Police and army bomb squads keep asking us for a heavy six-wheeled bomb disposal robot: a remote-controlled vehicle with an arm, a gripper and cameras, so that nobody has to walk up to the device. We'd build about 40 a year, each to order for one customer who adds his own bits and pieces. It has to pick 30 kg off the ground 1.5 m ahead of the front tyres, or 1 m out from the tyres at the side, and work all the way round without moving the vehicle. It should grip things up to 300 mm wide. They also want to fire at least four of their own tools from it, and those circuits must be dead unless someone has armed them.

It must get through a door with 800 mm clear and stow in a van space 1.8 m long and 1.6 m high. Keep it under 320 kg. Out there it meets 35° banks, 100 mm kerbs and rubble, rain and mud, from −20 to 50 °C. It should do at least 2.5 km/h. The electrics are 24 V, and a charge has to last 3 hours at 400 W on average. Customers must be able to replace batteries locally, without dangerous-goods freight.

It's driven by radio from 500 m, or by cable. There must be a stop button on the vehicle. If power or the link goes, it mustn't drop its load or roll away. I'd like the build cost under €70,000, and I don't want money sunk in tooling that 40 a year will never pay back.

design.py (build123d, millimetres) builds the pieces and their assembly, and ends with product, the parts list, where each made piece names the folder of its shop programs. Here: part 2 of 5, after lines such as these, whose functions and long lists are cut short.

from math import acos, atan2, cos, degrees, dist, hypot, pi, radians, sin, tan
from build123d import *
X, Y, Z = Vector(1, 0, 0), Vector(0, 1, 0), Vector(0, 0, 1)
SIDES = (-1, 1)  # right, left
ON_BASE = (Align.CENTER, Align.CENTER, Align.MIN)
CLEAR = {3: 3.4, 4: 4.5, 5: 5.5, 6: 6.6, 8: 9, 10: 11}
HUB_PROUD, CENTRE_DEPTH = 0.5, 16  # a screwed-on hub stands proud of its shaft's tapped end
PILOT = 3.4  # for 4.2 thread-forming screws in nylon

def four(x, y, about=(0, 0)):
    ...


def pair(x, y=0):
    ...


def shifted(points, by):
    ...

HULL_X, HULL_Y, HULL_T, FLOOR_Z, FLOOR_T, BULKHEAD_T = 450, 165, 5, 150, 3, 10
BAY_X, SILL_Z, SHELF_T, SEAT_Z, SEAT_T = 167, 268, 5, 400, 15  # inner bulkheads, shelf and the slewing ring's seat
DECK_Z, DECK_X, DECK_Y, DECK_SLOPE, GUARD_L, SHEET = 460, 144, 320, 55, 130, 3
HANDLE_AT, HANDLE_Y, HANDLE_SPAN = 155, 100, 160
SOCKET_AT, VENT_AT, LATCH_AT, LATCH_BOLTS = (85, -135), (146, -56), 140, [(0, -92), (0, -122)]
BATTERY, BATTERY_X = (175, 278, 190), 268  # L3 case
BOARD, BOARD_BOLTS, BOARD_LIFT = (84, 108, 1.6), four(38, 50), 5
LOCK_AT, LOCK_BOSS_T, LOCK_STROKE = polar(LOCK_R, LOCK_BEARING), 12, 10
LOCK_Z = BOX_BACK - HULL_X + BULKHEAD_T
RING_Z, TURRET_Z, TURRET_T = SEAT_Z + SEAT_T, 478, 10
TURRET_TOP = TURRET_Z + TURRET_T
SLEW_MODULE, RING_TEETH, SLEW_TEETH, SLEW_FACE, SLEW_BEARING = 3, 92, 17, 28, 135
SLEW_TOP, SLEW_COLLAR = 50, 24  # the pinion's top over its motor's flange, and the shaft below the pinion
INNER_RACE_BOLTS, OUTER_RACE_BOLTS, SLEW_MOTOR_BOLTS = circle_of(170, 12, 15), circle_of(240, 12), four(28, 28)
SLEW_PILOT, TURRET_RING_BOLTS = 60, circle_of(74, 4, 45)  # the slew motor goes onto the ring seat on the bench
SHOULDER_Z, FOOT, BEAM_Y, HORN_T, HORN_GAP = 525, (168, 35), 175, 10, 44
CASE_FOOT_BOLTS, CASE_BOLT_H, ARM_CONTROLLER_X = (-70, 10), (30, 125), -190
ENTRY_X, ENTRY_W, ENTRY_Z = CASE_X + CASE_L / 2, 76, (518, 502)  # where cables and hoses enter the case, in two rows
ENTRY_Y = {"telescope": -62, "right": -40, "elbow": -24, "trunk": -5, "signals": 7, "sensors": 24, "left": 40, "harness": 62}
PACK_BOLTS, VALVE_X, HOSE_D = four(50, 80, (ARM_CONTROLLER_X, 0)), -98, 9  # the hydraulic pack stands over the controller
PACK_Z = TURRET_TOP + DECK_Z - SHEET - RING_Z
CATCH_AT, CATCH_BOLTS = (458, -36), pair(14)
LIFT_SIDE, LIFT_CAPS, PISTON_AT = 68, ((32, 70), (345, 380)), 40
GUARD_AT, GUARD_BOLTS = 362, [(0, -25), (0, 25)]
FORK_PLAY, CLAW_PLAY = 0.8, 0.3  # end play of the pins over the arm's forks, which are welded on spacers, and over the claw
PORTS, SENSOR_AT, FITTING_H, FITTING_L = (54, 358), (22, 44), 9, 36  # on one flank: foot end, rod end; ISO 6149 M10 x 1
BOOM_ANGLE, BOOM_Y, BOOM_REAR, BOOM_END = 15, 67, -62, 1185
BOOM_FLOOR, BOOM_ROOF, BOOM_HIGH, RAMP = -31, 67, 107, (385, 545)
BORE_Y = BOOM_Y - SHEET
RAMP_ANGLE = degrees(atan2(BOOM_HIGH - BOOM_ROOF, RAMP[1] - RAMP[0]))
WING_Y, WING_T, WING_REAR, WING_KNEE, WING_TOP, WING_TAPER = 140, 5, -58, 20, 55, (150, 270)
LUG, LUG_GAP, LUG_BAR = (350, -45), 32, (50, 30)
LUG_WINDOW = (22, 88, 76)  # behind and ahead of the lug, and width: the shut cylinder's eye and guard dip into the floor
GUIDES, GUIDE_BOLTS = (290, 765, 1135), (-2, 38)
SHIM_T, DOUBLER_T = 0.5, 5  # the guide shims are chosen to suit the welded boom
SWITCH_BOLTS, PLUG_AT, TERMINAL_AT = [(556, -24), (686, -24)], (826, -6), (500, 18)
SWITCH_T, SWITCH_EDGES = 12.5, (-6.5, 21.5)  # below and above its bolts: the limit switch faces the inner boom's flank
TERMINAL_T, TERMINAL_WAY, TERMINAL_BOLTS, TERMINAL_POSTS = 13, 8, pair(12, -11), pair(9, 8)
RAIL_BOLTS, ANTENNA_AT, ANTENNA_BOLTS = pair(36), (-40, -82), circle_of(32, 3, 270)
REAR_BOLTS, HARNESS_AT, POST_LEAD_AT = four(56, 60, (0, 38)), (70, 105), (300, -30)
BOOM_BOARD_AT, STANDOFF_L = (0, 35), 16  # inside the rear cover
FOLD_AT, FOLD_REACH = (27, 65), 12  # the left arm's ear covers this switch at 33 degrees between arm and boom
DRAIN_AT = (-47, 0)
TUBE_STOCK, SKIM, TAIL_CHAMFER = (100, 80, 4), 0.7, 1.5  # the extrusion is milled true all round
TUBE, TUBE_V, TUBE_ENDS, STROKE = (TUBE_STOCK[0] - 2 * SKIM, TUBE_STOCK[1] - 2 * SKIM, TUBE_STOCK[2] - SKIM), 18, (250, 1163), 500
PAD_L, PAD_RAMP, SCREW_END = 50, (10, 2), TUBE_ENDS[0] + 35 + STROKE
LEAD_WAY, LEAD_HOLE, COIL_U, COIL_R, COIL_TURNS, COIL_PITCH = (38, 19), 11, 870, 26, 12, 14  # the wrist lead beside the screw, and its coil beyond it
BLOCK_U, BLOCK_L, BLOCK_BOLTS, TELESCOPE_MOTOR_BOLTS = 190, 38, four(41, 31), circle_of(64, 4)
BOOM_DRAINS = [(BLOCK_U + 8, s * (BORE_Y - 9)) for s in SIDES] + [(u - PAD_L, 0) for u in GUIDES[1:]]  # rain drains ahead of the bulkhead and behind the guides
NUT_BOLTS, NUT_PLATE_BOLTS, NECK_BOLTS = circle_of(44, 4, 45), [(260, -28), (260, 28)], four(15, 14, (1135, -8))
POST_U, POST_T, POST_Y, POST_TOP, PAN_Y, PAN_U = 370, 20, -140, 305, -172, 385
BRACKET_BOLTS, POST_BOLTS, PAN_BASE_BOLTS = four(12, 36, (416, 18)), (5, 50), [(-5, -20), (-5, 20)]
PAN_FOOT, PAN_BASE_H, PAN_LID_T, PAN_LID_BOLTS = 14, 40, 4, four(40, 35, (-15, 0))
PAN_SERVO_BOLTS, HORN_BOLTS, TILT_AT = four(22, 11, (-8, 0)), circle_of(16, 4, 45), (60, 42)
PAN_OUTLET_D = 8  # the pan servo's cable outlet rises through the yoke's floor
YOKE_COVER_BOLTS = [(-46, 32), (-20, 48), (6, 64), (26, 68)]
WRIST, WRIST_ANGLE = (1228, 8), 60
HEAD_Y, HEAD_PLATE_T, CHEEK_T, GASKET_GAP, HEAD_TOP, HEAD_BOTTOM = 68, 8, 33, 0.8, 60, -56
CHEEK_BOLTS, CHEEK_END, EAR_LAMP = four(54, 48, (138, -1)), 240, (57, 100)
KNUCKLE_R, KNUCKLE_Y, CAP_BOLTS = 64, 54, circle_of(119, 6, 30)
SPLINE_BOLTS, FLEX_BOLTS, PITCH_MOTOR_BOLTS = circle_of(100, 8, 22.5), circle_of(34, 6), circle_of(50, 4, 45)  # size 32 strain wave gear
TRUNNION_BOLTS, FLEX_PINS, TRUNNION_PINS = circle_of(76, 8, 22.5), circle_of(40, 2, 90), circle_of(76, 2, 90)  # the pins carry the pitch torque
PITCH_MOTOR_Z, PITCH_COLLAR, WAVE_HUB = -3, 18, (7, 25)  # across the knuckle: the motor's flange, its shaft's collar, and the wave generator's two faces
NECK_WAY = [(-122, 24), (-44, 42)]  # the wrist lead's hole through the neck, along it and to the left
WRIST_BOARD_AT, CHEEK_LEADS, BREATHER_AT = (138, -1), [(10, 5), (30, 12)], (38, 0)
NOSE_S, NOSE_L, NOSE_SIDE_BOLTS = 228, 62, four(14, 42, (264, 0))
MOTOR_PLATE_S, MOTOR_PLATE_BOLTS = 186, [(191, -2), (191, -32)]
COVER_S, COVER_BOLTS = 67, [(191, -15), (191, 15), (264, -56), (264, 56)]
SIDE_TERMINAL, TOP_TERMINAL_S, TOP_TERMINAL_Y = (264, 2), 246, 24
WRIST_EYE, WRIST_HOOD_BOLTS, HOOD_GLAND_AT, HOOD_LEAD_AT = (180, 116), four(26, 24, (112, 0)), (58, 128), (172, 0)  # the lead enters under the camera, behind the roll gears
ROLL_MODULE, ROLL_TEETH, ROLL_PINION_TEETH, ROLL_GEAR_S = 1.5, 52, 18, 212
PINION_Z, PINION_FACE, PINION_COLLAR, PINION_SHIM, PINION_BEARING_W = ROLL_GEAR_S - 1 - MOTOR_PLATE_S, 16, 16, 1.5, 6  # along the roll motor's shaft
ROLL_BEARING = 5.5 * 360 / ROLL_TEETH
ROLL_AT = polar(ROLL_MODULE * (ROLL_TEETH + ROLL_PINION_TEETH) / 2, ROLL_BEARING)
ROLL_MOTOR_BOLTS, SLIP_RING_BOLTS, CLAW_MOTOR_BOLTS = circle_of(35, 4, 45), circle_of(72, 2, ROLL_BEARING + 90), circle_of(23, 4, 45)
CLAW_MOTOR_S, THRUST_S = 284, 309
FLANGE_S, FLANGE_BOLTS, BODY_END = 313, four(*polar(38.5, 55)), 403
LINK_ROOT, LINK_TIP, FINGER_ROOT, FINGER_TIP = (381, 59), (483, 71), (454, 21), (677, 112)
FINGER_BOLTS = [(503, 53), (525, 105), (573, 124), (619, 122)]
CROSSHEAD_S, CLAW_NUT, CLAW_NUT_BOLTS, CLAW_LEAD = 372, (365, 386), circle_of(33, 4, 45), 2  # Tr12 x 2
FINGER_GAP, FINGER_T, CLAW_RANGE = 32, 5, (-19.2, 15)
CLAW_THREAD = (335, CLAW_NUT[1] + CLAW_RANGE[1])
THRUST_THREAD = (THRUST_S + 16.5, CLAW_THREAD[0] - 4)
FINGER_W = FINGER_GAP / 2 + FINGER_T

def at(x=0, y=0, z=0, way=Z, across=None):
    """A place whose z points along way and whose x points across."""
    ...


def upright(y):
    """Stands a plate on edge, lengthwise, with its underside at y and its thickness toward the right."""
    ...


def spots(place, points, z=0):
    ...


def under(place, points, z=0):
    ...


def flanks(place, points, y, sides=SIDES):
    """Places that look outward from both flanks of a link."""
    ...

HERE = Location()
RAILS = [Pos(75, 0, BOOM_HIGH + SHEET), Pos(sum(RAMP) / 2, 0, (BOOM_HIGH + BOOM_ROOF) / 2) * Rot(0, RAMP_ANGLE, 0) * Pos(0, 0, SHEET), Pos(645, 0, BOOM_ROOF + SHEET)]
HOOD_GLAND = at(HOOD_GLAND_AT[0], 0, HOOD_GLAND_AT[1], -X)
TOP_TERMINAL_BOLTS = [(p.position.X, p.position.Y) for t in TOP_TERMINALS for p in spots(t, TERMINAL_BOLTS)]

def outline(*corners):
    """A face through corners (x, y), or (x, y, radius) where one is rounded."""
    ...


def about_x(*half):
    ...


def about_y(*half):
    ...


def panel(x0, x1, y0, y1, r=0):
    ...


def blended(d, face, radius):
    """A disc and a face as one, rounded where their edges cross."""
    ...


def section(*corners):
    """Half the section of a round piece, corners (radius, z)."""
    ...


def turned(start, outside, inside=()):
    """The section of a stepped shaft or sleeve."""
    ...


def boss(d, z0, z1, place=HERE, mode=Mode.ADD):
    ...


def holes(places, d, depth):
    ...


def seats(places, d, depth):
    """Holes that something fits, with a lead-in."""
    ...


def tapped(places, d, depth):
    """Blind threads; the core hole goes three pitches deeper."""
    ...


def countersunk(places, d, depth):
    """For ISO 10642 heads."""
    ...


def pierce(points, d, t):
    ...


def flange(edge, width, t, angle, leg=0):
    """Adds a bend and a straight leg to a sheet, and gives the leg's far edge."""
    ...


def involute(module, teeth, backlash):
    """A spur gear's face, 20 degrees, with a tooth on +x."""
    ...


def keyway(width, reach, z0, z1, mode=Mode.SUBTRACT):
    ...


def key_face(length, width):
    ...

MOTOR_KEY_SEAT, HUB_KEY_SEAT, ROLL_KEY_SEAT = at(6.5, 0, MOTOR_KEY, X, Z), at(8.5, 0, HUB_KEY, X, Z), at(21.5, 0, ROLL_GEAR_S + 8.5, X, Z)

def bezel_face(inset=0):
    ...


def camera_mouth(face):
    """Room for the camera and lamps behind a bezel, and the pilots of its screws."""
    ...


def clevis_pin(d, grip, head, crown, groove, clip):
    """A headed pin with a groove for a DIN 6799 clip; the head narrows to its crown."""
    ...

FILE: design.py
def make_boom_roof():
    over, inside = [r * SHEET * tan(radians(RAMP_ANGLE / 2)) for r in (1.5, 2.5)]
    ramp = hypot(RAMP[1] - RAMP[0], BOOM_HIGH - BOOM_ROOF)
    with BuildPart() as p:
        extrude(about_x((RAMP[0] - over, BOOM_Y), (WING_TAPER[1], BOOM_Y), (WING_TAPER[0], WING_Y), (WING_TOP, WING_Y), (WING_TOP, BOOM_Y), (-14, BOOM_Y, 6), (-14, 105, 20), (BOOM_REAR, 105, 20)), SHEET)
        foot = flange(Pos(RAMP[0] - over, 0, 0), 2 * BOOM_Y, SHEET, -RAMP_ANGLE, ramp - over - inside)
        flange(foot, 2 * BOOM_Y, SHEET, RAMP_ANGLE, BOOM_END - RAMP[1] - inside)
        holes([q for rail in RAILS for q in spots(Pos(0, 0, -BOOM_HIGH) * rail, RAIL_BOLTS)], CLEAR[5], SHEET)
        pierce(shifted(ANTENNA_BOLTS, ANTENNA_AT), CLEAR[4], SHEET)
        pierce([ANTENNA_AT, POST_LEAD_AT], 13, SHEET)
    return p.part


def make_roof_doubler():  # carries a rail's threads
    with BuildPart() as p:
        extrude(panel(-45, 45, -9, 9, 3), DOUBLER_T)
        pierce(RAIL_BOLTS, 5, DOUBLER_T)
    return p.part


def make_side_doubler():  # carries the threads of post bracket and terminal plate
    with BuildPart() as p:
        extrude(outline((395, -26, 3), (437, -26, 3), (437, -2, 5), (521, -2, 3), (521, 16, 3), (437, 16, 5), (437, 62, 3), (395, 62, 3)), DOUBLER_T)
        pierce(BRACKET_BOLTS, 5, DOUBLER_T)
        pierce(shifted(TERMINAL_BOLTS, TERMINAL_AT), 4, DOUBLER_T)
    return p.part


def make_boom_floor():
    (behind, ahead, width), step = LUG_WINDOW, LUG_BAR[0] / 2 + 4
    with BuildPart() as p:
        extrude(about_x((1160, BORE_Y), (WING_TAPER[1], BORE_Y), (WING_TAPER[1], BOOM_Y), (WING_TAPER[0], WING_Y), (WING_REAR, WING_Y), (WING_REAR, BOOM_Y), (BOOM_REAR, BOOM_Y)), SHEET)
        extrude(Pos(LUG[0], 0) * about_x((ahead, width / 2, 10), (step, width / 2, 10), (step, LUG_GAP / 2 + 1, 3), (-behind, LUG_GAP / 2 + 1, 5)), SHEET, mode=Mode.SUBTRACT)
        pierce([(HARNESS_AT[0], s * HARNESS_AT[1]) for s in SIDES], 26, SHEET)  # cable ways
        pierce(BOOM_DRAINS, 6, SHEET)
    return p.part


def make_wing_plate():
    with BuildPart() as p:
        extrude(outline((WING_REAR, BOOM_FLOOR), (WING_TAPER[0], BOOM_FLOOR), (WING_TAPER[0], BOOM_HIGH), (WING_TOP, BOOM_HIGH), (WING_REAR, WING_KNEE, 7.5)), WING_T)
        pierce([(0, 0)], 44.3, WING_T)
        pierce([DRAIN_AT], 5, WING_T)
    return p.part


def make_left_wing_plate():
    with BuildPart() as p:
        add(make_wing_plate())
        pierce([FOLD_AT], 12, WING_T)
    return p.part


TAPER_RUN = Vector(WING_TAPER[1] - WING_TAPER[0], BOOM_Y - WING_Y)


def make_wing_taper():
    with BuildPart() as p:
        extrude(panel(2, TAPER_RUN.length - 5, BOOM_FLOOR, BOOM_HIGH), SHEET)
    return p.part


def make_wing_back():
    width, run, rise = WING_Y - WING_T - BOOM_Y, WING_TOP - WING_REAR, BOOM_HIGH - WING_KNEE
    angle = degrees(atan2(run, rise))
    setback = 2.5 * SHEET * tan(radians(angle / 2))
    with BuildPart() as p:
        extrude(panel(BOOM_FLOOR, WING_KNEE - setback, -width / 2, width / 2), SHEET)
        flange(Pos(WING_KNEE - setback, 0, 0), width, SHEET, angle, hypot(run, rise) - setback)
    return p.part


BOSS_L = BEAM_Y - HORN_GAP / 2 - BORE_Y


def make_elbow_boss():
    with BuildPart() as p:
        revolve(turned(0, [(44, BOSS_L)], [(25, BOSS_L)]))
        holes([at(0, 22, BOSS_L - 6.5, Y)], 6, 12)  # keeps the shaft from turning
    return p.part


def make_boom_bulkhead():
    with BuildPart() as p:
        extrude(panel(-BORE_Y, BORE_Y, BOOM_FLOOR, BOOM_HIGH), 8)
        pierce([(0, TUBE_V)], 78, 8)
        extrude(Pos(LEAD_WAY[0] - 5, LEAD_WAY[1] + TUBE_V - 1) * key_face(22, 12), 8, mode=Mode.SUBTRACT)
        pierce(shifted(BLOCK_BOLTS, (0, TUBE_V)), CLEAR[6], 8)
        extrude(panel(-56, 56, 66, 97, 4), 8, mode=Mode.SUBTRACT)
    return p.part


def make_boom_rear_frame():
    with BuildPart() as p:
        extrude(panel(-BORE_Y, BORE_Y, BOOM_FLOOR, BOOM_HIGH), 5)
        extrude(panel(-50, 50, -22, 92, 8), 5, mode=Mode.SUBTRACT)
        pierce(REAR_BOLTS, 4, 5)
    return p.part


def make_boom_rear_cover():
    with BuildPart() as p:
        extrude(panel(-BOOM_Y, BOOM_Y, BOOM_FLOOR - SHEET, BOOM_HIGH + SHEET, 4), SHEET)
        pierce(REAR_BOLTS + pair(32, 50), CLEAR[4], SHEET)
        pierce([(0, 50)], 26, SHEET)
        pierce(shifted(BOARD_BOLTS, BOOM_BOARD_AT), 4.2, SHEET)  # for self-clinching standoffs
    return p.part


LUG_BAR_V = BOOM_FLOOR - SHEET - LUG_BAR[1] / 2 - LUG[1]  # the bar lies against the floor


def make_lug_block():
    with BuildPart() as p:
        with Locations((0, LUG_BAR_V)):
            Box(*LUG_BAR, BORE_Y - LUG_GAP / 2, align=ON_BASE)
        seats([Pos(0, 0, BORE_Y - LUG_GAP / 2)], 16, BORE_Y)
    return p.part


def make_guide_pad():  # its flared mouths lead the tube's tail back in
    side, half, high = BORE_Y - SHIM_T - TUBE[0] / 2 - 0.2, TUBE[1] / 2 + 0.25, (BOOM_ROOF - BOOM_FLOOR) / 2 - 0.25
    end, (run, rise) = PAD_L / 2, PAD_RAMP
    with BuildPart() as p:
        extrude(panel(-end, end, -high, high, 2), side + 12)
        extrude(Pos(0, 0, side) * about_x((end, half + rise), (end - run, half), (run - end, half), (-end, half + rise)), 12, mode=Mode.SUBTRACT)
        pierce([(0, v - TUBE_V) for v in GUIDE_BOLTS], 6, side)
        tapped([at(end, 0, side / 2, X)], 6, 12)  # for the rod that carries it down the boom and holds it for its screws
    return p.part


def make_guide_shim():
    with BuildPart() as p:
        extrude(panel(-PAD_L / 2, PAD_L / 2, -36, 36, 3), SHIM_T)
        pierce([(0, v - TUBE_V) for v in GUIDE_BOLTS], CLEAR[6], SHIM_T)
    return p.part


def make_inner_boom():
    w, h, wall = TUBE
    with BuildPart() as p:
        with BuildSketch(Plane.YZ.offset(TUBE_ENDS[0])):
            Rectangle(w, h)
            Rectangle(w - 2 * wall, h - 2 * wall, mode=Mode.SUBTRACT)
        extrude(amount=TUBE_ENDS[1] - TUBE_ENDS[0])
        chamfer(p.faces().sort_by(Axis.X)[0].outer_wire().edges(), TAIL_CHAMFER)
        holes(spots(HERE, NUT_PLATE_BOLTS, h / 2) + under(HERE, NUT_PLATE_BOLTS, -h / 2), CLEAR[6], wall)
        holes(spots(HERE, NECK_BOLTS, h / 2) + under(HERE, NECK_BOLTS, -h / 2), CLEAR[8], wall)
    return p.part


PLUG_Y, PLUG_V = TUBE[0] / 2 - TUBE[2] - 0.4, TUBE[1] / 2 - TUBE[2] - 0.12  # nut plate and neck are finished to the measured bore of their own tube


def make_nut_plate():
    with BuildPart() as p:
        extrude(panel(-PLUG_Y, PLUG_Y, -PLUG_V, PLUG_V, 3), 20)
        seats([Pos(0, 0, 20)], 32.1, 20)
        pierce(NUT_BOLTS, 5, 20)
        pierce([LEAD_WAY], LEAD_HOLE, 20)
        tapped([at(y, s * PLUG_V, u - TUBE_ENDS[0], s * Y) for s in SIDES for u, y in NUT_PLATE_BOLTS], 6, 15)
    return p.part


def make_thrust_block():
    with BuildPart() as p:
        extrude(panel(-49, 49, -39, 39, 4), BLOCK_L)
        seats([Rot(180, 0, 0)], 35, BLOCK_L - 6)  # for a 3202
        pierce([(0, 0)], 29, BLOCK_L)
        pierce([LEAD_WAY], LEAD_HOLE, BLOCK_L)
        tapped(under(HERE, BLOCK_BOLTS), 6, 14)
        tapped(under(HERE, TELESCOPE_MOTOR_BOLTS), 5, 12)
    return p.part


def make_screw_collar():  # between the thread and the bearing; it is the telescope's inner stop
    start, end = BLOCK_U + 32, TUBE_ENDS[0] - 10
    with BuildPart() as p:
        revolve(turned(start, [(22, end - 8), (28, end)], [(15.1, end)]))
    return p.part


def make_grease_plug():
    with BuildPart() as p:
        revolve(turned(-SHEET, [(19.92, 0), (30, 4)]))  # bedded in sealant
    return p.part


def make_accessory_rail():
    with BuildPart() as p:
        extrude(panel(-50, 50, -24, 24, 4), 16)
        extrude(Pos(0, 0, 8) * panel(-50, 50, -13, 13), 8, mode=Mode.SUBTRACT)
        extrude(Pos(0, 0, 8) * panel(-9, 9, -24, 24), 8, mode=Mode.SUBTRACT)
        pierce(RAIL_BOLTS, CLEAR[5], 8)
    return p.part


def make_terminal_plate():
    with BuildPart() as p:
        extrude(panel(-21, 21, -20, 20, 4), TERMINAL_T)
        extrude(panel(-21, 21, 1.5, 14.5), TERMINAL_WAY, mode=Mode.SUBTRACT)  # room for lugs and nuts, clear of the metal
        pierce(TERMINAL_BOLTS, CLEAR[4], TERMINAL_T)
        pierce(TERMINAL_POSTS, 4.2, TERMINAL_T)
    return p.part


# ---------------------------------------------------------------- camera post

def make_post_bracket():
    reach = -POST_Y - BOOM_Y
    with BuildPart() as p:
        extrude(panel(POST_U, 440, -32, 68, 4), 8)
        extrude(panel(POST_U, POST_U + POST_T, -32, 68, 4), reach)
        pierce(BRACKET_BOLTS, CLEAR[5], 8)
        tapped([Pos(POST_U + POST_T / 2, v, reach) for v in POST_BOLTS], 6, 13)
        holes([at(POST_U + POST_T, v, 32, X) for v in (-5, 41)], 24, POST_T)
    return p.part


def make_camera_post():
    top = POST_TOP - PAN_FOOT
    with BuildPart() as p:
        extrude(outline((POST_Y - 40, -15, 8), (POST_Y, -15, 3), (POST_Y, top, 2), (POST_Y - 72, top, 2), (POST_Y - 72, 282, 20), (POST_Y - 40, 115, 100)), POST_T)
        for y, v, d in ((-174, 256, 34), (-169, 203, 28), (-164, 157, 24), (-161, 118, 18), (-160, 80, 10.5)):
            pierce([(y, v)], d, POST_T)
        holes([at(POST_Y - 40, v, POST_T / 2, -X) for v in POST_BOLTS], CLEAR[6], 40)
        tapped([at(PAN_Y + y, top, POST_T / 2, Y) for _, y in PAN_BASE_BOLTS], 6, 13)
    return p.part


def pan_face(grow=0):
    return about_x((40 + grow, 26, 4), (26, 42 + grow, 4), (-62, 42 + grow, 4), (-70 - grow, 34, 4))


def make_pan_base():
    with BuildPart() as p:
        extrude(pan_face(), PAN_BASE_H)
        extrude(panel(-23, 13, -41, 37, 4), -PAN_FOOT)
        extrude(Pos(0, 0, 5) * panel(-62, 30, -29, 29, 9), PAN_BASE_H, mode=Mode.SUBTRACT)
        holes(spots(HERE, PAN_BASE_BOLTS, 5), CLEAR[6], 5 + PAN_FOOT)
        tapped(spots(HERE, PAN_LID_BOLTS, PAN_BASE_H), 4, 10)
        holes([at(5, 42, 18, Y)], 10.5, 14)
    return p.part


def make_pan_lid():
    with BuildPart() as p:
        extrude(pan_face(2), PAN_LID_T)
        pierce([(0, 0)], 25.5, PAN_LID_T)
        countersunk(spots(HERE, PAN_LID_BOLTS + PAN_SERVO_BOLTS, PAN_LID_T), 4, PAN_LID_T)
    return p.part


def yoke_face():
    u, v = TILT_AT
    return outline((-62, 0), (36, 0), (u + 21, v - 18, 14), (u + 21, v + 28, 22), (14, v + 36, 12), (-56, 34, 10))


def make_camera_yoke():
    with BuildPart() as p:
        extrude(upright(40) * yoke_face(), 80)
        extrude(Pos(0, 0, 6) * panel(-70, 100, -34, 34), 80, mode=Mode.SUBTRACT)
        pierce(HORN_BOLTS, CLEAR[3], 6)
        pierce([(0, 0)], PAN_OUTLET_D, 6)
        holes(flanks(HERE, shifted(HORN_BOLTS, TILT_AT), 40), CLEAR[3], 6)
        holes(flanks(HERE, YOKE_COVER_BOLTS, 40), CLEAR[4], 6)
    return p.part


def make_yoke_cover():
    half = 33.9
    with BuildPart() as p:
        extrude(upright(half) * yoke_face(), 2 * half)
        extrude(upright(half) * outline((-70, 24), (-42, 24), (12, 59, 10), (33, 61), (33, 90), (-70, 90)), 2 * half, mode=Mode.INTERSECT)
        extrude(upright(half - 15) * outline((-54, 20), (-53, 32), (14, 74), (30, 72.5), (30, 20)), 2 * half - 30, mode=Mode.SUBTRACT)
        holes(flanks(HERE, YOKE_COVER_BOLTS, half), PILOT, 12)
    return p.part


POST_EYE = at(48, 0, 0, X)


def make_post_camera_hood():
    with BuildPart() as p:
        extrude(POST_EYE * bezel_face(), -21)
        extrude(POST_EYE * panel(-32, 32, -24, 24, 4), -26)
        camera_mouth(POST_EYE)
        holes(spots(POST_EYE, pair(24)), CLEAR[4], 26)
        holes([POST_EYE], 8, 26)
    return p.part


# ---------------------------------------------------------------- wrist

def make_wrist_knuckle():
    mid, rear = TUBE_V - WRIST[1], NECK_BOLTS[0][0] - WRIST[0] - 14
    start, end = [Vector(x, 0, -y) for x, y in NECK_WAY]
    with BuildPart() as p:
        Cylinder(KNUCKLE_R, 2 * KNUCKLE_Y)
        extrude(blended(2 * KNUCKLE_R, panel(rear, 0, mid - PLUG_V, mid + PLUG_V, 3), 9), PLUG_Y, both=True)
        seats([Pos(0, 0, KNUCKLE_Y)], 110, KNUCKLE_Y - 2)
        seats(under(HERE, [(0, 0)], -KNUCKLE_Y), 110, 6)
        holes(under(HERE, [(0, 0)], -KNUCKLE_Y), 88, KNUCKLE_Y - 3)
        holes([Pos(0, 0, 2)], 30, 5)
        holes(spots(HERE, PITCH_MOTOR_BOLTS, 2), CLEAR[4], 5)
        tapped(spots(HERE, SPLINE_BOLTS, 2), 5, 12)
        tapped(spots(HERE, CAP_BOLTS, KNUCKLE_Y) + under(HERE, CAP_BOLTS, -KNUCKLE_Y), 4, 10)
        tapped([at(u - WRIST[0], mid + s * PLUG_V, -y, s * Y) for s in SIDES for u, y in NECK_BOLTS], 8, 15)
        holes([at(*start, (start - end).normalized(), Y) * Pos(0, 0, 3)], LEAD_HOLE, (end - start).length + 6)
        for i, j in four(1, 1):  # rebates clear the tube's inside corners
            extrude(Pos(rear, mid + i * PLUG_V, j * (PLUG_Y - 1.5)) * panel(-9, TUBE_ENDS[1] - WRIST[0] - rear + 3, *sorted((-1.5 * i, 9 * i)), 5), 2 * j, mode=Mode.SUBTRACT)
    return p.part


def make_knuckle_cap():
    with BuildPart() as p:
        revolve(turned(-5.5, [(109.92, 0), (2 * KNUCKLE_R + 2, 8)], [(66, -4), (71.98, 8)]))  # N7 seat of a 6910
        countersunk(spots(HERE, CAP_BOLTS, 8), 4, 8)
    return p.part


def make_trunnion():
    with BuildPart() as p:
        revolve(turned(-28, [(49.97, -14), (55.97, 0), (88, 7)], [(16, 7)]))  # a dowel in the bore centres the flexspline
        holes(spots(HERE, FLEX_BOLTS, 7), CLEAR[8], 35)
        holes(spots(HERE, FLEX_PINS, 7), 6, 35)
        pierce(TRUNNION_BOLTS, CLEAR[5], 7)
        pierce(TRUNNION_PINS, 6, 7)
    return p.part


def make_cable_trunnion():  # the leads cross the pitch axis inside it
    with BuildPart() as p:
        revolve(turned(-26, [(49.97, -14), (55.97, 0), (88, 7)], [(38, 7)]))
        pierce(TRUNNION_BOLTS, CLEAR[5], 7)
    return p.part


CHEEK_BACK = [(EAR_LAMP[0], 82, 7), (EAR_LAMP[0], 118, 5), (12, 118, 14), (-76, 34, 60), (-76, -75, 72)]


def make_head_plate():
    end = NOSE_S + NOSE_L
    with BuildPart() as p:
        extrude(outline((CHEEK_END, -62, 20), (end, HEAD_BOTTOM - SHEET, 5), (end, HEAD_TOP + SHEET, 5), (CHEEK_END - 30, HEAD_TOP + SHEET, 20), *CHEEK_BACK), HEAD_PLATE_T)
        seats([Pos(0, 0, HEAD_PLATE_T)], 56, HEAD_PLATE_T)
        extrude(panel(76, 94, -34, 10, 8), HEAD_PLATE_T, mode=Mode.SUBTRACT)  # cable way
        pierce(TRUNNION_PINS, 6, HEAD_PLATE_T)
        pierce(TRUNNION_BOLTS + CHEEK_BOLTS, 5, HEAD_PLATE_T)
        pierce(NOSE_SIDE_BOLTS, CLEAR[6], HEAD_PLATE_T)
        pierce(MOTOR_PLATE_BOLTS, CLEAR[5], HEAD_PLATE_T)
        pierce(shifted(TERMINAL_BOLTS, SIDE_TERMINAL), 4, HEAD_PLATE_T)
        pierce(shifted(BOARD_BOLTS, WRIST_BOARD_AT), 3, HEAD_PLATE_T)
    return p.part


def cheek_wall(height, hollow):
    extrude(outline((CHEEK_END, -62, 14), (CHEEK_END, 59, 14), *CHEEK_BACK), height)
    extrude(outline((235, -57, 9), (235, 55, 9), (201, 59, 7), (201, 39, 7), (183, 39, 7), (183, 61, 7), (93, 72, 7), (93, 39, 7), (75, 39, 7), (75, 72, 7), (42, 76, 7), (42, 112, 8), (14, 112, 9), (-71, 31, 56),
                    (-71, -69, 66), (75, -64, 7), (75, -41, 7), (93, -41, 7), (93, -63, 7), (183, -59, 7), (183, -41, 7), (201, -41, 7), (201, -58, 7)), hollow, mode=Mode.SUBTRACT)
    pierce(CHEEK_BOLTS, CLEAR[5], height)


def make_cheek_gasket():  # 1 mm, squeezed to 0.8
    with BuildPart() as p:
        cheek_wall(1, 1)
    return p.part


def make_right_cheek():
    with BuildPart() as p:
        cheek_wall(CHEEK_T, CHEEK_T - 3)
        pierce([BREATHER_AT], 9, CHEEK_T)
        holes([at(*EAR_LAMP, CHEEK_T / 2, X)], 12, 20)
        holes([at(CHEEK_END, *way, X) for way in CHEEK_LEADS], 5, 8)  # leads of the terminals
    return p.part


def make_left_cheek():
    with BuildPart() as p:
        add(make_right_cheek())
        mirror(about=Plane.XZ, mode=Mode.REPLACE)
    return p.part


def head_face():
    return panel(-HEAD_Y, HEAD_Y, HEAD_BOTTOM, HEAD_TOP, 2)


def make_wrist_nose():
    with BuildPart() as p:
        extrude(head_face(), NOSE_L)
        boss(110, NOSE_L, NOSE_L + 12)
        pierce([(0, 0)], 66, NOSE_L)
        for s, top in zip(SIDES, (33, 16)):
            extrude(Pos(s * 53, 0) * panel(-11, 11, -33, top, 9), NOSE_L - 5, mode=Mode.SUBTRACT)
        seats(under(HERE, [ROLL_AT]), 24.02, 12)  # a 6901 in removable retaining compound carries the pinion's far end, with room behind it for the end screw
        seats([Pos(0, 0, NOSE_L + 12)], 71.98, 24)  # a 6910 and its seal
        seats([Rot(180, 0, 0)], 71.98, 12)
        tapped([at(i * HEAD_Y, w, s - NOSE_S, i * X) for i in SIDES for s, w in NOSE_SIDE_BOLTS], 6, 14)
        tapped([at(y, HEAD_TOP, s - NOSE_S, Y) for s, y in COVER_BOLTS[2:] + TOP_TERMINAL_BOLTS], 4, 11)
        tapped([at(y, HEAD_BOTTOM, s - NOSE_S, -Y) for s, y in COVER_BOLTS[2:]], 4, 10)
    return p.part


def make_roll_motor_plate():
    with BuildPart() as p:
        extrude(head_face(), 10)
        pierce([(0, 0)], 40, 10)
        seats([Pos(*ROLL_AT, 10)], 25, 10)
        pierce([(-42, -28)], 22, 10)
        pierce(shifted(ROLL_MOTOR_BOLTS, ROLL_AT), CLEAR[4], 10)
        pierce(SLIP_RING_BOLTS, 4, 10)
        tapped([at(i * HEAD_Y, w, 5, i * X) for i in SIDES for _, w in MOTOR_PLATE_BOLTS], 5, 10)
        tapped([at(y, w, 5, way) for w, way in ((HEAD_TOP, Y), (HEAD_BOTTOM, -Y)) for _, y in COVER_BOLTS[:2]], 4, 10)
    return p.part


def make_head_floor():  # its rear flange shuts the head behind; the seams are bedded in sealant
    bend, width = COVER_S + 2.5 * SHEET, 2 * HEAD_Y - 0.6
    with BuildPart() as p:
        extrude(about_x((NOSE_S + NOSE_L, width / 2, 2), (bend, width / 2)), SHEET)
        flange(Pos(bend, 0, 0) * Rot(0, 0, 180), width, SHEET, 90, HEAD_TOP - HEAD_BOTTOM - 1.5 * SHEET - 0.3)
        pierce(COVER_BOLTS, CLEAR[4], SHEET)
    return p.part


def make_head_roof():
    with BuildPart() as p:
        extrude(panel(COVER_S, NOSE_S + NOSE_L, 0.3 - HEAD_Y, HEAD_Y - 0.3, 2), SHEET)
        pierce(COVER_BOLTS + TOP_TERMINAL_BOLTS + WRIST_HOOD_BOLTS, CLEAR[4], SHEET)
        pierce([HOOD_LEAD_AT], 13, SHEET)
    return p.part


def make_wrist_camera_hood():
    face, foot, top = at(WRIST_EYE[0], 0, WRIST_EYE[1], X), HEAD_TOP + SHEET, WRIST_EYE[1] + 30
    with BuildPart() as p:
        extrude(upright(33) * outline((COVER_S + 7, foot), (160, foot), (160, top), (58, top, 5), (58, foot + 28, 5)), 66)
        loft([face * Pos(0, 0, -48) * panel(-32, 32, -28, 30), face * Pos(0, 0, -21) * outline((-64, -13), (64, -13), (52, 30), (-52, 30))])
        extrude(face * bezel_face(), -21)
        extrude(Pos(0, 0, foot) * panel(79, 156, -17, 17, 5), top - foot - 4, mode=Mode.SUBTRACT)
        extrude(Pos(0, 0, top - 4) * panel(130, 163, -17, 17, 5), -46, mode=Mode.SUBTRACT)
        extrude(Pos(0, 0, foot) * panel(94, 130, -29, 29, 5), top - foot - 4, mode=Mode.SUBTRACT)
        camera_mouth(face)
        holes(under(HERE, WRIST_HOOD_BOLTS, foot), PILOT, 15)
        holes([HOOD_GLAND], 12.2, 24)
    return p.part


def make_roll_spindle():
    nose = NOSE_S + NOSE_L
    with BuildPart() as p:
        revolve(turned(198, [(50, ROLL_GEAR_S - 2), (47.6, ROLL_GEAR_S + 1), (49.97, NOSE_S), (50.01, nose), (56, FLANGE_S - 10), (92, FLANGE_S)],
                       [(38, CLAW_MOTOR_S), (16, CLAW_MOTOR_S + 5), (30, THRUST_S), (35, FLANGE_S)]))  # M50 x 1.5 for a KM10 nut
        revolve(section((27, nose), (29, nose), (29, nose + 5)), mode=Mode.SUBTRACT)  # leads the seal's lip on
        holes(spots(HERE, CLAW_MOTOR_BOLTS, CLAW_MOTOR_S + 5), CLEAR[3], 5)
        holes(spots(HERE, FLANGE_BOLTS, FLANGE_S), 6, 10)
        extrude(ROLL_KEY_SEAT * key_face(14, 6), 6, mode=Mode.SUBTRACT)
    return p.part


def make_spindle_spacer():  # the nut clamps gear and inner rings through it
    with BuildPart() as p:
        revolve(turned(0, [(56, NOSE_L - 24)], [(50.2, NOSE_L - 24)]))
    return p.part


def make_roll_gear():  # the nut's clamp drives it; the spindle's wall takes only a small key, which clocks it
    with BuildPart() as p:
        extrude(involute(ROLL_MODULE, ROLL_TEETH, 0.1), 14)
        boss(58, 14, 16)
        seats([Pos(0, 0, 16), Rot(180, 0, 0)], 50, 16)
        keyway(6, 27.8, 0, 16)
    return p.part

def make_roll_pinion():
    with BuildPart() as p:
        extrude(involute(ROLL_MODULE, ROLL_PINION_TEETH, 0.1), PINION_FACE)
        seats([Pos(0, 0, PINION_FACE), Rot(180, 0, 0)], 12, PINION_FACE)
        keyway(4, 7.8, 0, PINION_FACE)
    return p.part


# ---------------------------------------------------------------- claw

def make_claw_body():
    s, y = LINK_ROOT
    with BuildPart() as p:
        boss(92, FLANGE_S, FLANGE_S + 8)
        extrude(Pos(0, 0, FLANGE_S) * blended(64, panel(-40, 40, -FINGER_W, FINGER_W), 10.5), BODY_END - FLANGE_S)
        extrude(Plane.XZ * about_y((40, FLANGE_S), (40, FLANGE_S + 8), (46, FLANGE_S + 8), (46, s - 38, 10), (y + 12, s - 10, 10), (y + 12, s + 12, 11)), FINGER_W, both=True)
        seats(under(HERE, [(0, 0)], FLANGE_S), 35, 12)  # the 3202 is the flange's spigot too
        pierce([(0, 0)], 29, BODY_END)
        seats([Pos(0, 0, BODY_END)], 48, 59)
        pierce(FLANGE_BOLTS, CLEAR[6], FLANGE_S + 8)
        seats([at(i * y, FINGER_W, s, Y) for i in SIDES], 10, 2 * FINGER_W)
    return p.part


def make_claw_screw():
    with BuildPart() as p:
        revolve(turned(THRUST_S - 15, [(22, THRUST_S), (15.01, THRUST_THREAD[0] - 2), (13.4, THRUST_THREAD[0]), (15, THRUST_THREAD[1]), (9.4, CLAW_THREAD[0]), (12, CLAW_THREAD[1])]))
        revolve(Pos(0, 0, THRUST_THREAD[1]) * section((6.7, 0), (8, 0), (8, -1.3)), mode=Mode.SUBTRACT)  # leads the nut on
        tapped([Pos(0, 0, CLAW_THREAD[1])], 5, 12)
        extrude(Pos(0, 0, THRUST_S - 15) * panel(-12, 12, -2.5, 2.5), 9, mode=Mode.SUBTRACT)  # for the motor's tang
    return p.part


def make_claw_nut():
    with BuildPart() as p:
        revolve(turned(CLAW_NUT[0], [(46, CROSSHEAD_S), (19.94, CLAW_NUT[1])], [(12, CLAW_NUT[1])]))
        countersunk(under(HERE, CLAW_NUT_BOLTS, CLAW_NUT[0]), 4, CROSSHEAD_S - CLAW_NUT[0])
    return p.part


def make_crosshead():
    s, y = FINGER_ROOT
    with BuildPart() as p:
        revolve(turned(CROSSHEAD_S, [(47.9, s - 16), (68, s + 13)], [(20, CLAW_NUT[1] + 2), (16, s + 13)]))
        tapped(under(HERE, CLAW_NUT_BOLTS, CROSSHEAD_S), 4, 11)
        for i in SIDES:
            extrude(at(0, i * (FINGER_GAP / 2 - 0.3), s, i * Y, Z) * panel(-17, 14, -35, 35), 20, mode=Mode.SUBTRACT)
        seats([at(i * y, FINGER_GAP / 2 - 0.3, s, Y) for i in SIDES], 10, FINGER_GAP)
    return p.part


def make_finger_plate():
    s, y = FINGER_TIP
    palm, heel = (565, 108), (614, 102)
    tip = Pos(*heel) * Rot(0, 0, degrees(atan2(y - heel[1], s - heel[0])))
    with BuildPart() as p:
        extrude(outline((441, 6, 12), (476, 12, 10), (522, 37, 2), (526, 47, 2), (517, 62, 14), (530, 90, 30), (*palm, 50), (606, 109, 4), (*heel, 2), (s, y), (s, y + 7, 2),
                        (622, 137, 100), (560, 141, 80), (512, 118, 60), (470, 82, 20), (441, 30, 14)), FINGER_T)
        for place in spots(tip, [(x, 0) for x in (5, 10, 15, 43, 48, 53)]) + spots(Pos(*palm), [(x, 0.6) for x in range(14, 38, 5)]):  # teeth
            extrude(place * outline((-3, -1), (3, -1), (0, 2, 0.5)), FINGER_T, mode=Mode.SUBTRACT)
        extrude(tip * outline((16, -1), (42, -1), (29, 5, 2)), FINGER_T, mode=Mode.SUBTRACT)  # a vee for pipes
        seats(spots(HERE, [FINGER_ROOT, LINK_TIP], FINGER_T), 10, FINGER_T)
        pierce(FINGER_BOLTS, CLEAR[5], FINGER_T)
    return p.part


def make_finger_spacer():
    with BuildPart() as p:
        revolve(turned(0, [(12, FINGER_GAP)]))
        tapped([Pos(0, 0, FINGER_GAP), Rot(180, 0, 0)], 5, 9)
    return p.part


def make_claw_link():
    length = dist(LINK_ROOT, LINK_TIP)
    with BuildPart() as p:
        extrude(panel(-13, length + 13, -13, 13, 13), FINGER_T)
        seats(spots(HERE, [(0, 0), (length, 0)], FINGER_T), 10, FINGER_T)
    return p.part


LINK_W = FINGER_W + 0.3 + FINGER_T


def make_link_pin():
    return clevis_pin(10, 2 * LINK_W + CLAW_PLAY, 22, 10, 8, 1)


def make_crosshead_pin():
    return clevis_pin(10, 2 * FINGER_W + CLAW_PLAY, 24, 10, 8, 1)


def bare_board():
    with BuildPart() as p:
        extrude(panel(-BOARD[0] / 2, BOARD[0] / 2, -BOARD[1] / 2, BOARD[1] / 2), BOARD[2])
        pierce(BOARD_BOLTS, 3.2, BOARD[2])
    return p.part


def make_power_board():
    return bare_board()


def make_boom_board():
    return bare_board()


def make_wrist_board():
    return bare_board()


# ---------------------------------------------------------------- bought units; a motor's face lies on z = 0 and its shaft points up

def make_cable_saddle():
    with BuildPart() as p:
        extrude(panel(-20, 20, -6, 19, 2), 3)
        boss(15, -6, 6, at(0, 12, 9, X))
        boss(10.2, -6, 6, at(0, 12, 9, X), Mode.SUBTRACT)
        pierce(CATCH_BOLTS, CLEAR[4], 3)
    return p.part


def make_grommet(hole, wall, bore):
    with BuildPart() as p:
        revolve(turned(-2, [(hole + 3, 0), (hole, wall), (hole + 3, wall + 2)], [(bore, wall + 2)]))
    return p.part


def make_cable_bush(hole, bore):
    with BuildPart() as p:
        revolve(turned(0.5, [(1.025 * hole, 8), (1.25 * hole, 11)], [(bore, 11)]))
    return p.part


def make_cable_entry():
    upper, lower = [z - TURRET_TOP for z in ENTRY_Z]
    with BuildPart() as p:
        extrude(about_y((ENTRY_W, 0), (ENTRY_W, 46, 8)), 2)
        for z in (-3, 2):
            extrude(Pos(0, 0, z) * about_y((ENTRY_W + 4, 0), (ENTRY_W + 4, 50, 10)), 3)
        for d, names, rows in ((12, ["trunk"], [upper]), (6, ["signals"], [upper]), (10, ["telescope", "harness"], [upper]), (HOSE_D, ["right", "elbow", "left"], [upper, lower]), (4, ["sensors"], [upper, lower])):
            holes([Pos(ENTRY_Y[name], z, 5) for name in names for z in rows], d + 0.2, 8)
    return p.part


def make_breather():
    with BuildPart() as p:
        revolve(turned(-5, [(11, -3), (9, 0), (11, 1.2)]))
        holes(under(HERE, [(0, 0)], -5), 6, 5.7)
    return p.part


def make_bay_vent():
    with BuildPart() as p:
        revolve(turned(-11, [(12, 0), (18, 12), (22, 18)]))
        holes([Pos(0, 0, 18)], 7, 2)
    return p.part


def make_gland():
    with BuildPart() as p:
        revolve(section((3.1, -8), (6, -8), (6, 0), (7.5, 0), (7.5, 14, 3), (3.1, 14)))
        add(make_nut(6.2, 16, 4))
    return p.part


def make_axle_lock():
    nose = BULKHEAD_T + LOCK_BOSS_T
    with BuildPart() as p:
        revolve(turned(-nose, [(20, 0), (32, 54), (24, 62)]))
        holes(under(HERE, [(0, 0)], -nose), 12.05, nose + 20 + LOCK_STROKE)
    return p.part


def make_lock_bolt():
    tip = 2 - LOCK_Z - LOCK_STROKE
    with BuildPart() as p:
        revolve(section((0, tip), (4.5, tip), (6, tip + 1.5), (6, 20), (0, 20)))
    return p.part


def make_power_pack():  # motor, pump block and tank on a base; the valves hang before it, astride the trunk
    axis, front, low = at(0, 0, 58, Y), VALVE_X - ARM_CONTROLLER_X, ENTRY_Z[1] - PACK_Z - 6
    with BuildPart() as p:
        extrude(panel(-57, 59, -95, 95, 6), 5)
        boss(76, -106, -15, axis)
        extrude(panel(-50, 59, -15, 25), 110)
        extrude(upright(106) * panel(-42, 42, 8, 110, 10), 81)
        extrude(Pos(0, 0, low) * panel(59, front, -48, 48), 96 - low)
        extrude(Pos(0, 0, low) * panel(59, front, -15, 15), 2 - low, mode=Mode.SUBTRACT)
        pierce(shifted(PACK_BOLTS, (-ARM_CONTROLLER_X, 0)), CLEAR[6], 5)
    return p.part


def make_hose_fitting():  # a swivel elbow with the hose's crimped ferrule
    with BuildPart() as p:
        boss(10, -7, 0)
        with BuildSketch():
            RegularPolygon(7, 6, major_radius=False)
        extrude(amount=2 * FITTING_H - 2)
        boss(9, 0, 12, at(0, 0, FITTING_H, X))
        boss(13, 12, FITTING_L, at(0, 0, FITTING_H, X))
    return p.part


def make_flanged_gearmotor(d, length, flange_d, pilot, bolts, *bores):
    with BuildPart() as p:
        revolve(turned(-length, [(d - 6, 32 - length), (d, -70), (d - 2, -66), (d, -6), (flange_d, 0), pilot]))
        for bore in bores:
            holes([Pos(0, 0, pilot[1])], *bore)
        holes(spots(HERE, bolts), CLEAR[5], 6)
    return p.part


def make_gearmotor(d, length, pilot, bolts, thread, shaft):
    with BuildPart() as p:
        revolve(turned(-length, [(d - 2, -length / 2), (d, 0), (pilot - 0.04, 2)]))
        holes([Pos(0, 0, 2)], shaft + 0.1, 17)
        holes(spots(HERE, bolts), thread, 9)
    return p.part


def make_hollow_output():
    with BuildPart() as p:
        revolve(turned(-40, [(32, 3)], [(20, 3)]))
        keyway(6, 12.8, -40, 3)
    return p.part


def make_keyed_output(d, collar, foot, top, key, reach, thread, journal=0):
    """A keyed hub slides on between foot and top, and a screw in the shaft's tapped end draws it against the collar, with whatever sits on the journal beyond it."""
    end = top + journal - HUB_PROUD
    with BuildPart() as p:
        revolve(turned(-15, [(collar, foot), (d - 0.02, end)]))
        keyway(key - 0.02, reach, foot + 1, top - 1, Mode.ADD)
        tapped([Pos(0, 0, end)], thread, CENTRE_DEPTH)
    return p.part


def make_tang_output(top):
    with BuildPart() as p:
        revolve(turned(-15, [(10, top)]))
        for s in SIDES:
            extrude(Pos(0, s * 5.45, top - 9) * panel(-6, 6, -3, 3), 9, mode=Mode.SUBTRACT)
    return p.part


def make_slew_gearmotor():
    worm = at(0, -40, -38, X)
    with BuildPart() as p:
        extrude(panel(-42, 42, -66, 42, 12), -74)
        boss(SLEW_PILOT - 0.04, 0, 4)
        boss(64, 42, 165, worm)
        boss(44, 165, 185, worm)
        holes([Pos(0, 0, 4)], SLEW_COLLAR + 0.1, 19)
        holes(spots(HERE, SLEW_MOTOR_BOLTS), CLEAR[6], 74)
        holes(spots(HERE, SLEW_MOTOR_BOLTS, -68), 11, 6)
    return p.part


def make_turret_ring_stator():
    with BuildPart() as p:
        revolve(turned(-SEAT_T, [(SLEW_PILOT - 0.1, 0), (86, 4), (60, 55)]))
        holes([Pos(0, 0, 55)], 30.1, 40)
        pierce(TURRET_RING_BOLTS, CLEAR[4], 4)
    return p.part


def make_turret_seal():  # its free bore of 247 is drawn stretched onto the slewing ring, the lip pressed on the deck
    with BuildPart() as p:
        revolve(section((132.9, 8), (139.4, 8), (139.4, 4), (136.5, 3.2), (140.8, 0.8), (140, -0.4), (132.9, 2)))
    return p.part


def make_inner_race():
    with BuildPart() as p:
        revolve(section((70, 0), (105, 0), (105, 24), (111, 30), (105, 36), (105, 50), (70, 50)))
        pierce(INNER_RACE_BOLTS, CLEAR[8], 50)
    return p.part


def make_outer_race():
    top = TURRET_Z - RING_Z
    with BuildPart() as p:
        extrude(Pos(0, 0, 9) * Rot(0, 0, SLEW_BEARING + 180 / RING_TEETH) * involute(SLEW_MODULE, RING_TEETH, 0.15), SLEW_FACE - 4)
        boss(266, 9, top)
        revolve(section((0, 0), (105.05, 0), (105.05, 23.98), (111.07, 30), (105.05, 36.02), (105.05, top), (0, top)), mode=Mode.SUBTRACT)
        holes(spots(HERE, OUTER_RACE_BOLTS, top), 8, 18)
    return p.part


def make_lift_cylinder(shut, stroke, nose):
    half = LIFT_SIDE / 2
    with BuildPart() as p:
        with BuildSketch(Plane.XY.offset(LIFT_CAPS[0][1])):
            RectangleRounded(LIFT_SIDE - 9, LIFT_SIDE - 9, 6)
            Rectangle(LIFT_SIDE - 2, 20)
            Rectangle(20, LIFT_SIDE - 2)
            with GridLocations(LIFT_SIDE - 19, LIFT_SIDE - 19, 2, 2):
                RectangleRounded(18, 18, 6)
        extrude(amount=LIFT_CAPS[1][0] - LIFT_CAPS[0][1])
        for z0, z1 in LIFT_CAPS:
            extrude(Pos(0, 0, z0) * panel(-half, half, -half, half, 7), z1 - z0)
        boss(40, LIFT_CAPS[1][1], nose)
        extrude(Plane.XZ * about_y((20, -20, 19.5), (20, LIFT_CAPS[0][0])), HORN_GAP / 2 - 0.3, both=True)
        holes([at(0, 30, 0, Y)], 16, 60)
        holes(spots(HERE, four(25, 25), LIFT_CAPS[1][1]) + under(HERE, four(25, 25), LIFT_CAPS[0][0]), 11, 5)
        holes([at(s * half, 0, 51, s * X) for s in SIDES], 20, 3)
        holes(PORT_SEATS, 10, 8.5)
        holes([Pos(0, 0, nose)], 22.1, shut - stroke)
        holes([Pos(0, 0, PISTON_AT + 15 + stroke)], 50.1, stroke + 15)
        holes(spots(GUARD_SEAT, GUARD_BOLTS), 4, 10)
    return p.part


GUARD_SEAT = at(LIFT_SIDE / 2, 0, GUARD_AT, X, Z)
PORT_SEATS = [at(0, -LIFT_SIDE / 2, z, -Y, -Z) for z in PORTS]


def make_lift_rod(shut, stroke, nose):
    with BuildPart() as p:
        revolve(turned(PISTON_AT - shut, [(50, PISTON_AT + 15 - shut), (22, nose + 2 - shut), (27, nose + 11 - shut), (23, -14)]))
        boss(34, 0.3 - LUG_GAP / 2, LUG_GAP / 2 - 0.3, at(way=Y))
        holes([at(0, 30, 0, Y)], 16, 60)
    return p.part


def make_thrust_nut():  # DIN 981 KM2; its 21 mm face bears on the inner ring only
    with BuildPart() as p:
        revolve(section((7.5, 0), (12.5, 0), (12.5, 3.8), (10.5, 5), (7.5, 5)))
    return p.part


def make_telescope_screw():  # Tr20 x 4; M15 x 1 and a journal behind, M8 for the outer stop in front
    with BuildPart() as p:
        revolve(turned(BLOCK_U + 2, [(15, BLOCK_U + 16), (15.01, TUBE_ENDS[0] - 10), (20, SCREW_END)]))
        extrude(Pos(0, 0, BLOCK_U) * panel(-8, 8, -2.5, 2.5), 11, mode=Mode.SUBTRACT)
        holes([Pos(0, 0, SCREW_END)], 8, 20)
    return p.part


def make_telescope_nut():
    with BuildPart() as p:
        revolve(turned(-10, [(55, 0), (32, 35)], [(20.1, 35)]))
        holes(spots(HERE, NUT_BOLTS), CLEAR[5], 10)
    return p.part


def make_circular_spline():
    with BuildPart() as p:
        revolve(turned(2, [(109.97, 22)], [(82.2, 22)]))
        pierce(SPLINE_BOLTS, CLEAR[5], 22)
    return p.part


def make_flexspline():  # its hub is bored and tapped to order
    with BuildPart() as p:
        revolve(section((40, 5), (41, 5), (41, 45), (26, 45), (26, 48), (8, 48), (8, 35), (26, 35), (26, 44), (40, 44)))
        pierce(FLEX_PINS, 6, 48)
        pierce(FLEX_BOLTS, 8, 48)
    return p.part


def make_wave_generator():
    foot, top = WAVE_HUB
    with BuildPart() as p:
        revolve(turned(foot, [(79.8, 20), (30, top)], [(14, top)]))
        keyway(5, 9.3, foot, top)
    return p.part


def make_ring(bore, outside, width):
    with BuildPart() as p:
        Cylinder(outside / 2, width, align=ON_BASE)
        pierce([(0, 0)], bore, width)
    return p.part


def make_slip_ring_stator():
    with BuildPart() as p:
        boss(58, -24, 0)
        extrude(Rot(0, 0, ROLL_BEARING + 90) * key_face(84, 14), -3)
        holes([HERE], 44.1, 24)
        holes(spots(HERE, SLIP_RING_BOLTS), CLEAR[4], 3)
    return p.part


def make_pan_servo():
    with BuildPart() as p:
        extrude(panel(-36, 20, -17, 17, 4), -30)
        holes([HERE], 12.1, 12)
        holes(spots(HERE, PAN_SERVO_BOLTS), 4, 10)
    return p.part


def make_pan_horn():
    with BuildPart() as p:
        revolve(turned(-12, [(12, 0.2), (24, PAN_LID_T + 2), (PAN_OUTLET_D - 0.4, PAN_LID_T + 8)]))
        holes(spots(HERE, HORN_BOLTS, PAN_LID_T + 2), 3, 5)
    return p.part


def make_tilt_servo():
    with BuildPart() as p:
        extrude(upright(29) * about_x((22, 23), (-23, 23, 16)), 58)
        holes([at(0, 30, 0, Y)], 12.1, 60)
        holes(spots(at(22, 0, 0, X), pair(24)), 4, 10)
    return p.part


def make_tilt_horn():
    with BuildPart() as p:
        revolve(turned(-34, [(24, -29.2), (12, 29.2), (24, 34)]))
        holes(spots(HERE, HORN_BOLTS, 34), 3, 68)
    return p.part


def make_camera():
    with BuildPart() as p:
        revolve(section((0, -32), (10, -32), (10, 0), (17, 0), (17, 7, 1), (14, 7), (13, 4), (0, 5.5)))
    return p.part


def make_lamp():
    with BuildPart() as p:
        revolve(section((0, -20), (6, -20), (6, 0), (11, 0), (11, 6, 1), (8.5, 6), (8, 4), (0, 6)))
    return p.part


def make_battery():
    x, y = BATTERY[0] / 2, BATTERY[1] / 2
    with BuildPart() as p:
        extrude(panel(-x, x, -y, y, 6), BATTERY[2])
        extrude(Pos(0, 0, BATTERY[2] - 22) * panel(-x, 48 - x, -y, y), 22, mode=Mode.SUBTRACT)
        extrude(Pos(35, 0, BATTERY[2] - 30) * panel(-32, 32, -55, 55, 8), 30, mode=Mode.SUBTRACT)
        boss(12, -55, 55, at(35, 0, BATTERY[2] - 7, Y))  # handle
        for s in SIDES:
            boss(17, BATTERY[2] - 22, BATTERY[2] - 3, Pos(24 - x, s * 85, 0))
    return p.part


def make_footed_unit(length, width, height, foot, bolts):  # a controller, a piece of switchgear or a sensor
    with BuildPart() as p:
        extrude(panel(-foot / 2, foot / 2, -width / 2, width / 2, 4), 4)
        extrude(panel(-length / 2, length / 2, -width / 2, width / 2, 4), height)
        pierce(bolts, CLEAR[4], 4)
    return p.part


def make_radio():
    with BuildPart() as p:
        extrude(panel(-42, 42, -22, 22, 6), 62)
        holes(under(HERE, pair(32)), 4, 9)
    return p.part


def make_antenna():
    with BuildPart() as p:
        revolve(section((0, 0), (21, 0), (21, 5), (9, 5), (9, 40), (12, 44), (12, 400, 3), (0, 400)))
        pierce(ANTENNA_BOLTS, CLEAR[4], 5)
    return p.part


def make_limit_switch():  # senses the inner boom's rear end without touching it, before the outer stop; the encoder counts both limits from there
    with BuildPart() as p:
        extrude(panel(-75, 75, *SWITCH_EDGES), SWITCH_T)
        pierce(pair(dist(*SWITCH_BOLTS) / 2), 6, SWITCH_T)
    return p.part


def make_panel_body(flange_d, height):
    """A switch or socket for a 22 mm panel hole."""
    with BuildPart() as p:
        revolve(turned(-26, [(22, 0), (flange_d, 4), (24, height)]))
    return p.part


def make_stop_button():
    with BuildPart() as p:
        revolve(section((0, 0), (10, 0), (10, 4), (17.5, 5), (17.5, 12.5, 4), (0, 14)))
    return p.part


def make_switch_key():
    with BuildPart() as p:
        boss(22, 0, 6)
        extrude(key_face(40, 8), 20)
    return p.part


def make_binding_post():
    with BuildPart() as p:
        revolve(section((0, -10), (2, -10), (2, 0), (7.5, 0), (7.5, 4), (6, 5), (7, 15, 2), (0, 15)))
    return p.part


def make_lid_handle():
    x = HANDLE_SPAN / 2
    with BuildPart() as p:
        with BuildLine(Plane.XZ):
            FilletPolyline((-x, 0), (-x, 46), (x, 46), (x, 0), radius=28)
        with BuildSketch(Plane.XY.shift_origin((-x, 0, 0))):
            Circle(10)
        sweep()
        holes(under(HERE, pair(x)), 6, 12)
    return p.part


def make_toggle_latch():
    with BuildPart() as p:
        extrude(panel(-14, 14, -134, -44, 3), 3)
        extrude(Plane.YZ.offset(-8) * outline((-60, 3), (-52, 3), (-52, 5), (0, 5), (0, -10), (-3, -10), (-3, -13), (3, -13, 2), (3, 8, 3), (-60, 8)), 16)
        for x in (-14, 11):
            extrude(Plane.YZ.offset(x) * outline((-130, 3), (-46, 3), (-22, 7), (-22, 14, 3), (-80, 14, 20), (-130, 8)), 3)
        for y in (-30, -70):
            boss(7, -12, 12, at(0, y, 10, X))
        pierce(LATCH_BOLTS, CLEAR[4], 3)
    return p.part


def make_key(length, width, height):  # DIN 6885 A
    with BuildPart() as p:
        extrude(key_face(length, width), height)
    return p.part


def make_clip(groove, outside, thickness):  # DIN 6799
    with BuildPart() as p:
        add(make_ring(groove, outside, thickness))
        extrude(about_x((0, 0.4 * groove), (outside, 0.45 * groove)), thickness, mode=Mode.SUBTRACT)
    return p.part


def make_dowel(d, length):
    with BuildPart() as p:
        revolve(turned(0, [(d, length)]))
    return p.part


def make_nut(d, flats, height):
    with BuildPart() as p:
        with BuildSketch():
            RegularPolygon(flats / 2, 6, major_radius=False)
        extrude(amount=height)
        pierce([(0, 0)], d, height)
    return p.part


def make_lock_nut():  # ISO 10511 M4
    with BuildPart() as p:
        with BuildSketch():
            RegularPolygon(3.5, 6, major_radius=False)
        extrude(amount=3.2)
        boss(6.4, 3.2, 5)
        pierce([(0, 0)], 4, 5)
    return p.part


def make_set_screw(d, length):  # ISO 4026
    with BuildPart() as p:
        revolve(turned(-length, [(d, 0)]))
        with BuildSketch():
            RegularPolygon(d / 4, 6, major_radius=False)
        extrude(amount=-3.5, mode=Mode.SUBTRACT)
    return p.part


def make_screw(standard, d, length):
    r = d / 2
    if standard == "ISO4762":
        rim, top = {3: 2.75, 4: 3.5, 5: 4.25, 6: 5, 8: 6.5}[d], d
        head = [(r, 0), (rim, 0), (rim, top)]
    elif standard == "ISO10642":
        top, head = 0, [(r, -0.62 * d), (1.12 * d, 0)]
    else:
        rim, top = {3: (2.85, 1.65), 4: (3.8, 2.2), 4.2: (4, 3.4), 5: (4.75, 2.75), 6: (5.25, 3.3), 8: (7, 4.4), 10: (8.75, 5.5)}[d]
        head = [(r, 0), (rim, 0), (rim, 0.2 * top), (0.8 * rim, 0.66 * top), (0.45 * rim, top)]
    with BuildPart() as p:
        revolve(section((0, -length), (r, -length), *head, (0, top)))
        with BuildSketch(Plane.XY.offset(top)):
            RegularPolygon(0.35 * d, 6)
        extrude(amount=-0.4 * d, mode=Mode.SUBTRACT)
    return p.part


# ---------------------------------------------------------------- materials

GREY, BLACK, BRIGHT = "#3b4048 paint", "#1f2024 paint", "aluminium"
TITANIUM, ALLOY, SOFT_ALLOY, STAINLESS, BRONZE, STEEL = "titanium grade 2", "aluminium 6061-T6", "aluminium 5052-H32", "stainless steel 304", "phosphor bronze", "alloy steel 42CrMo4"
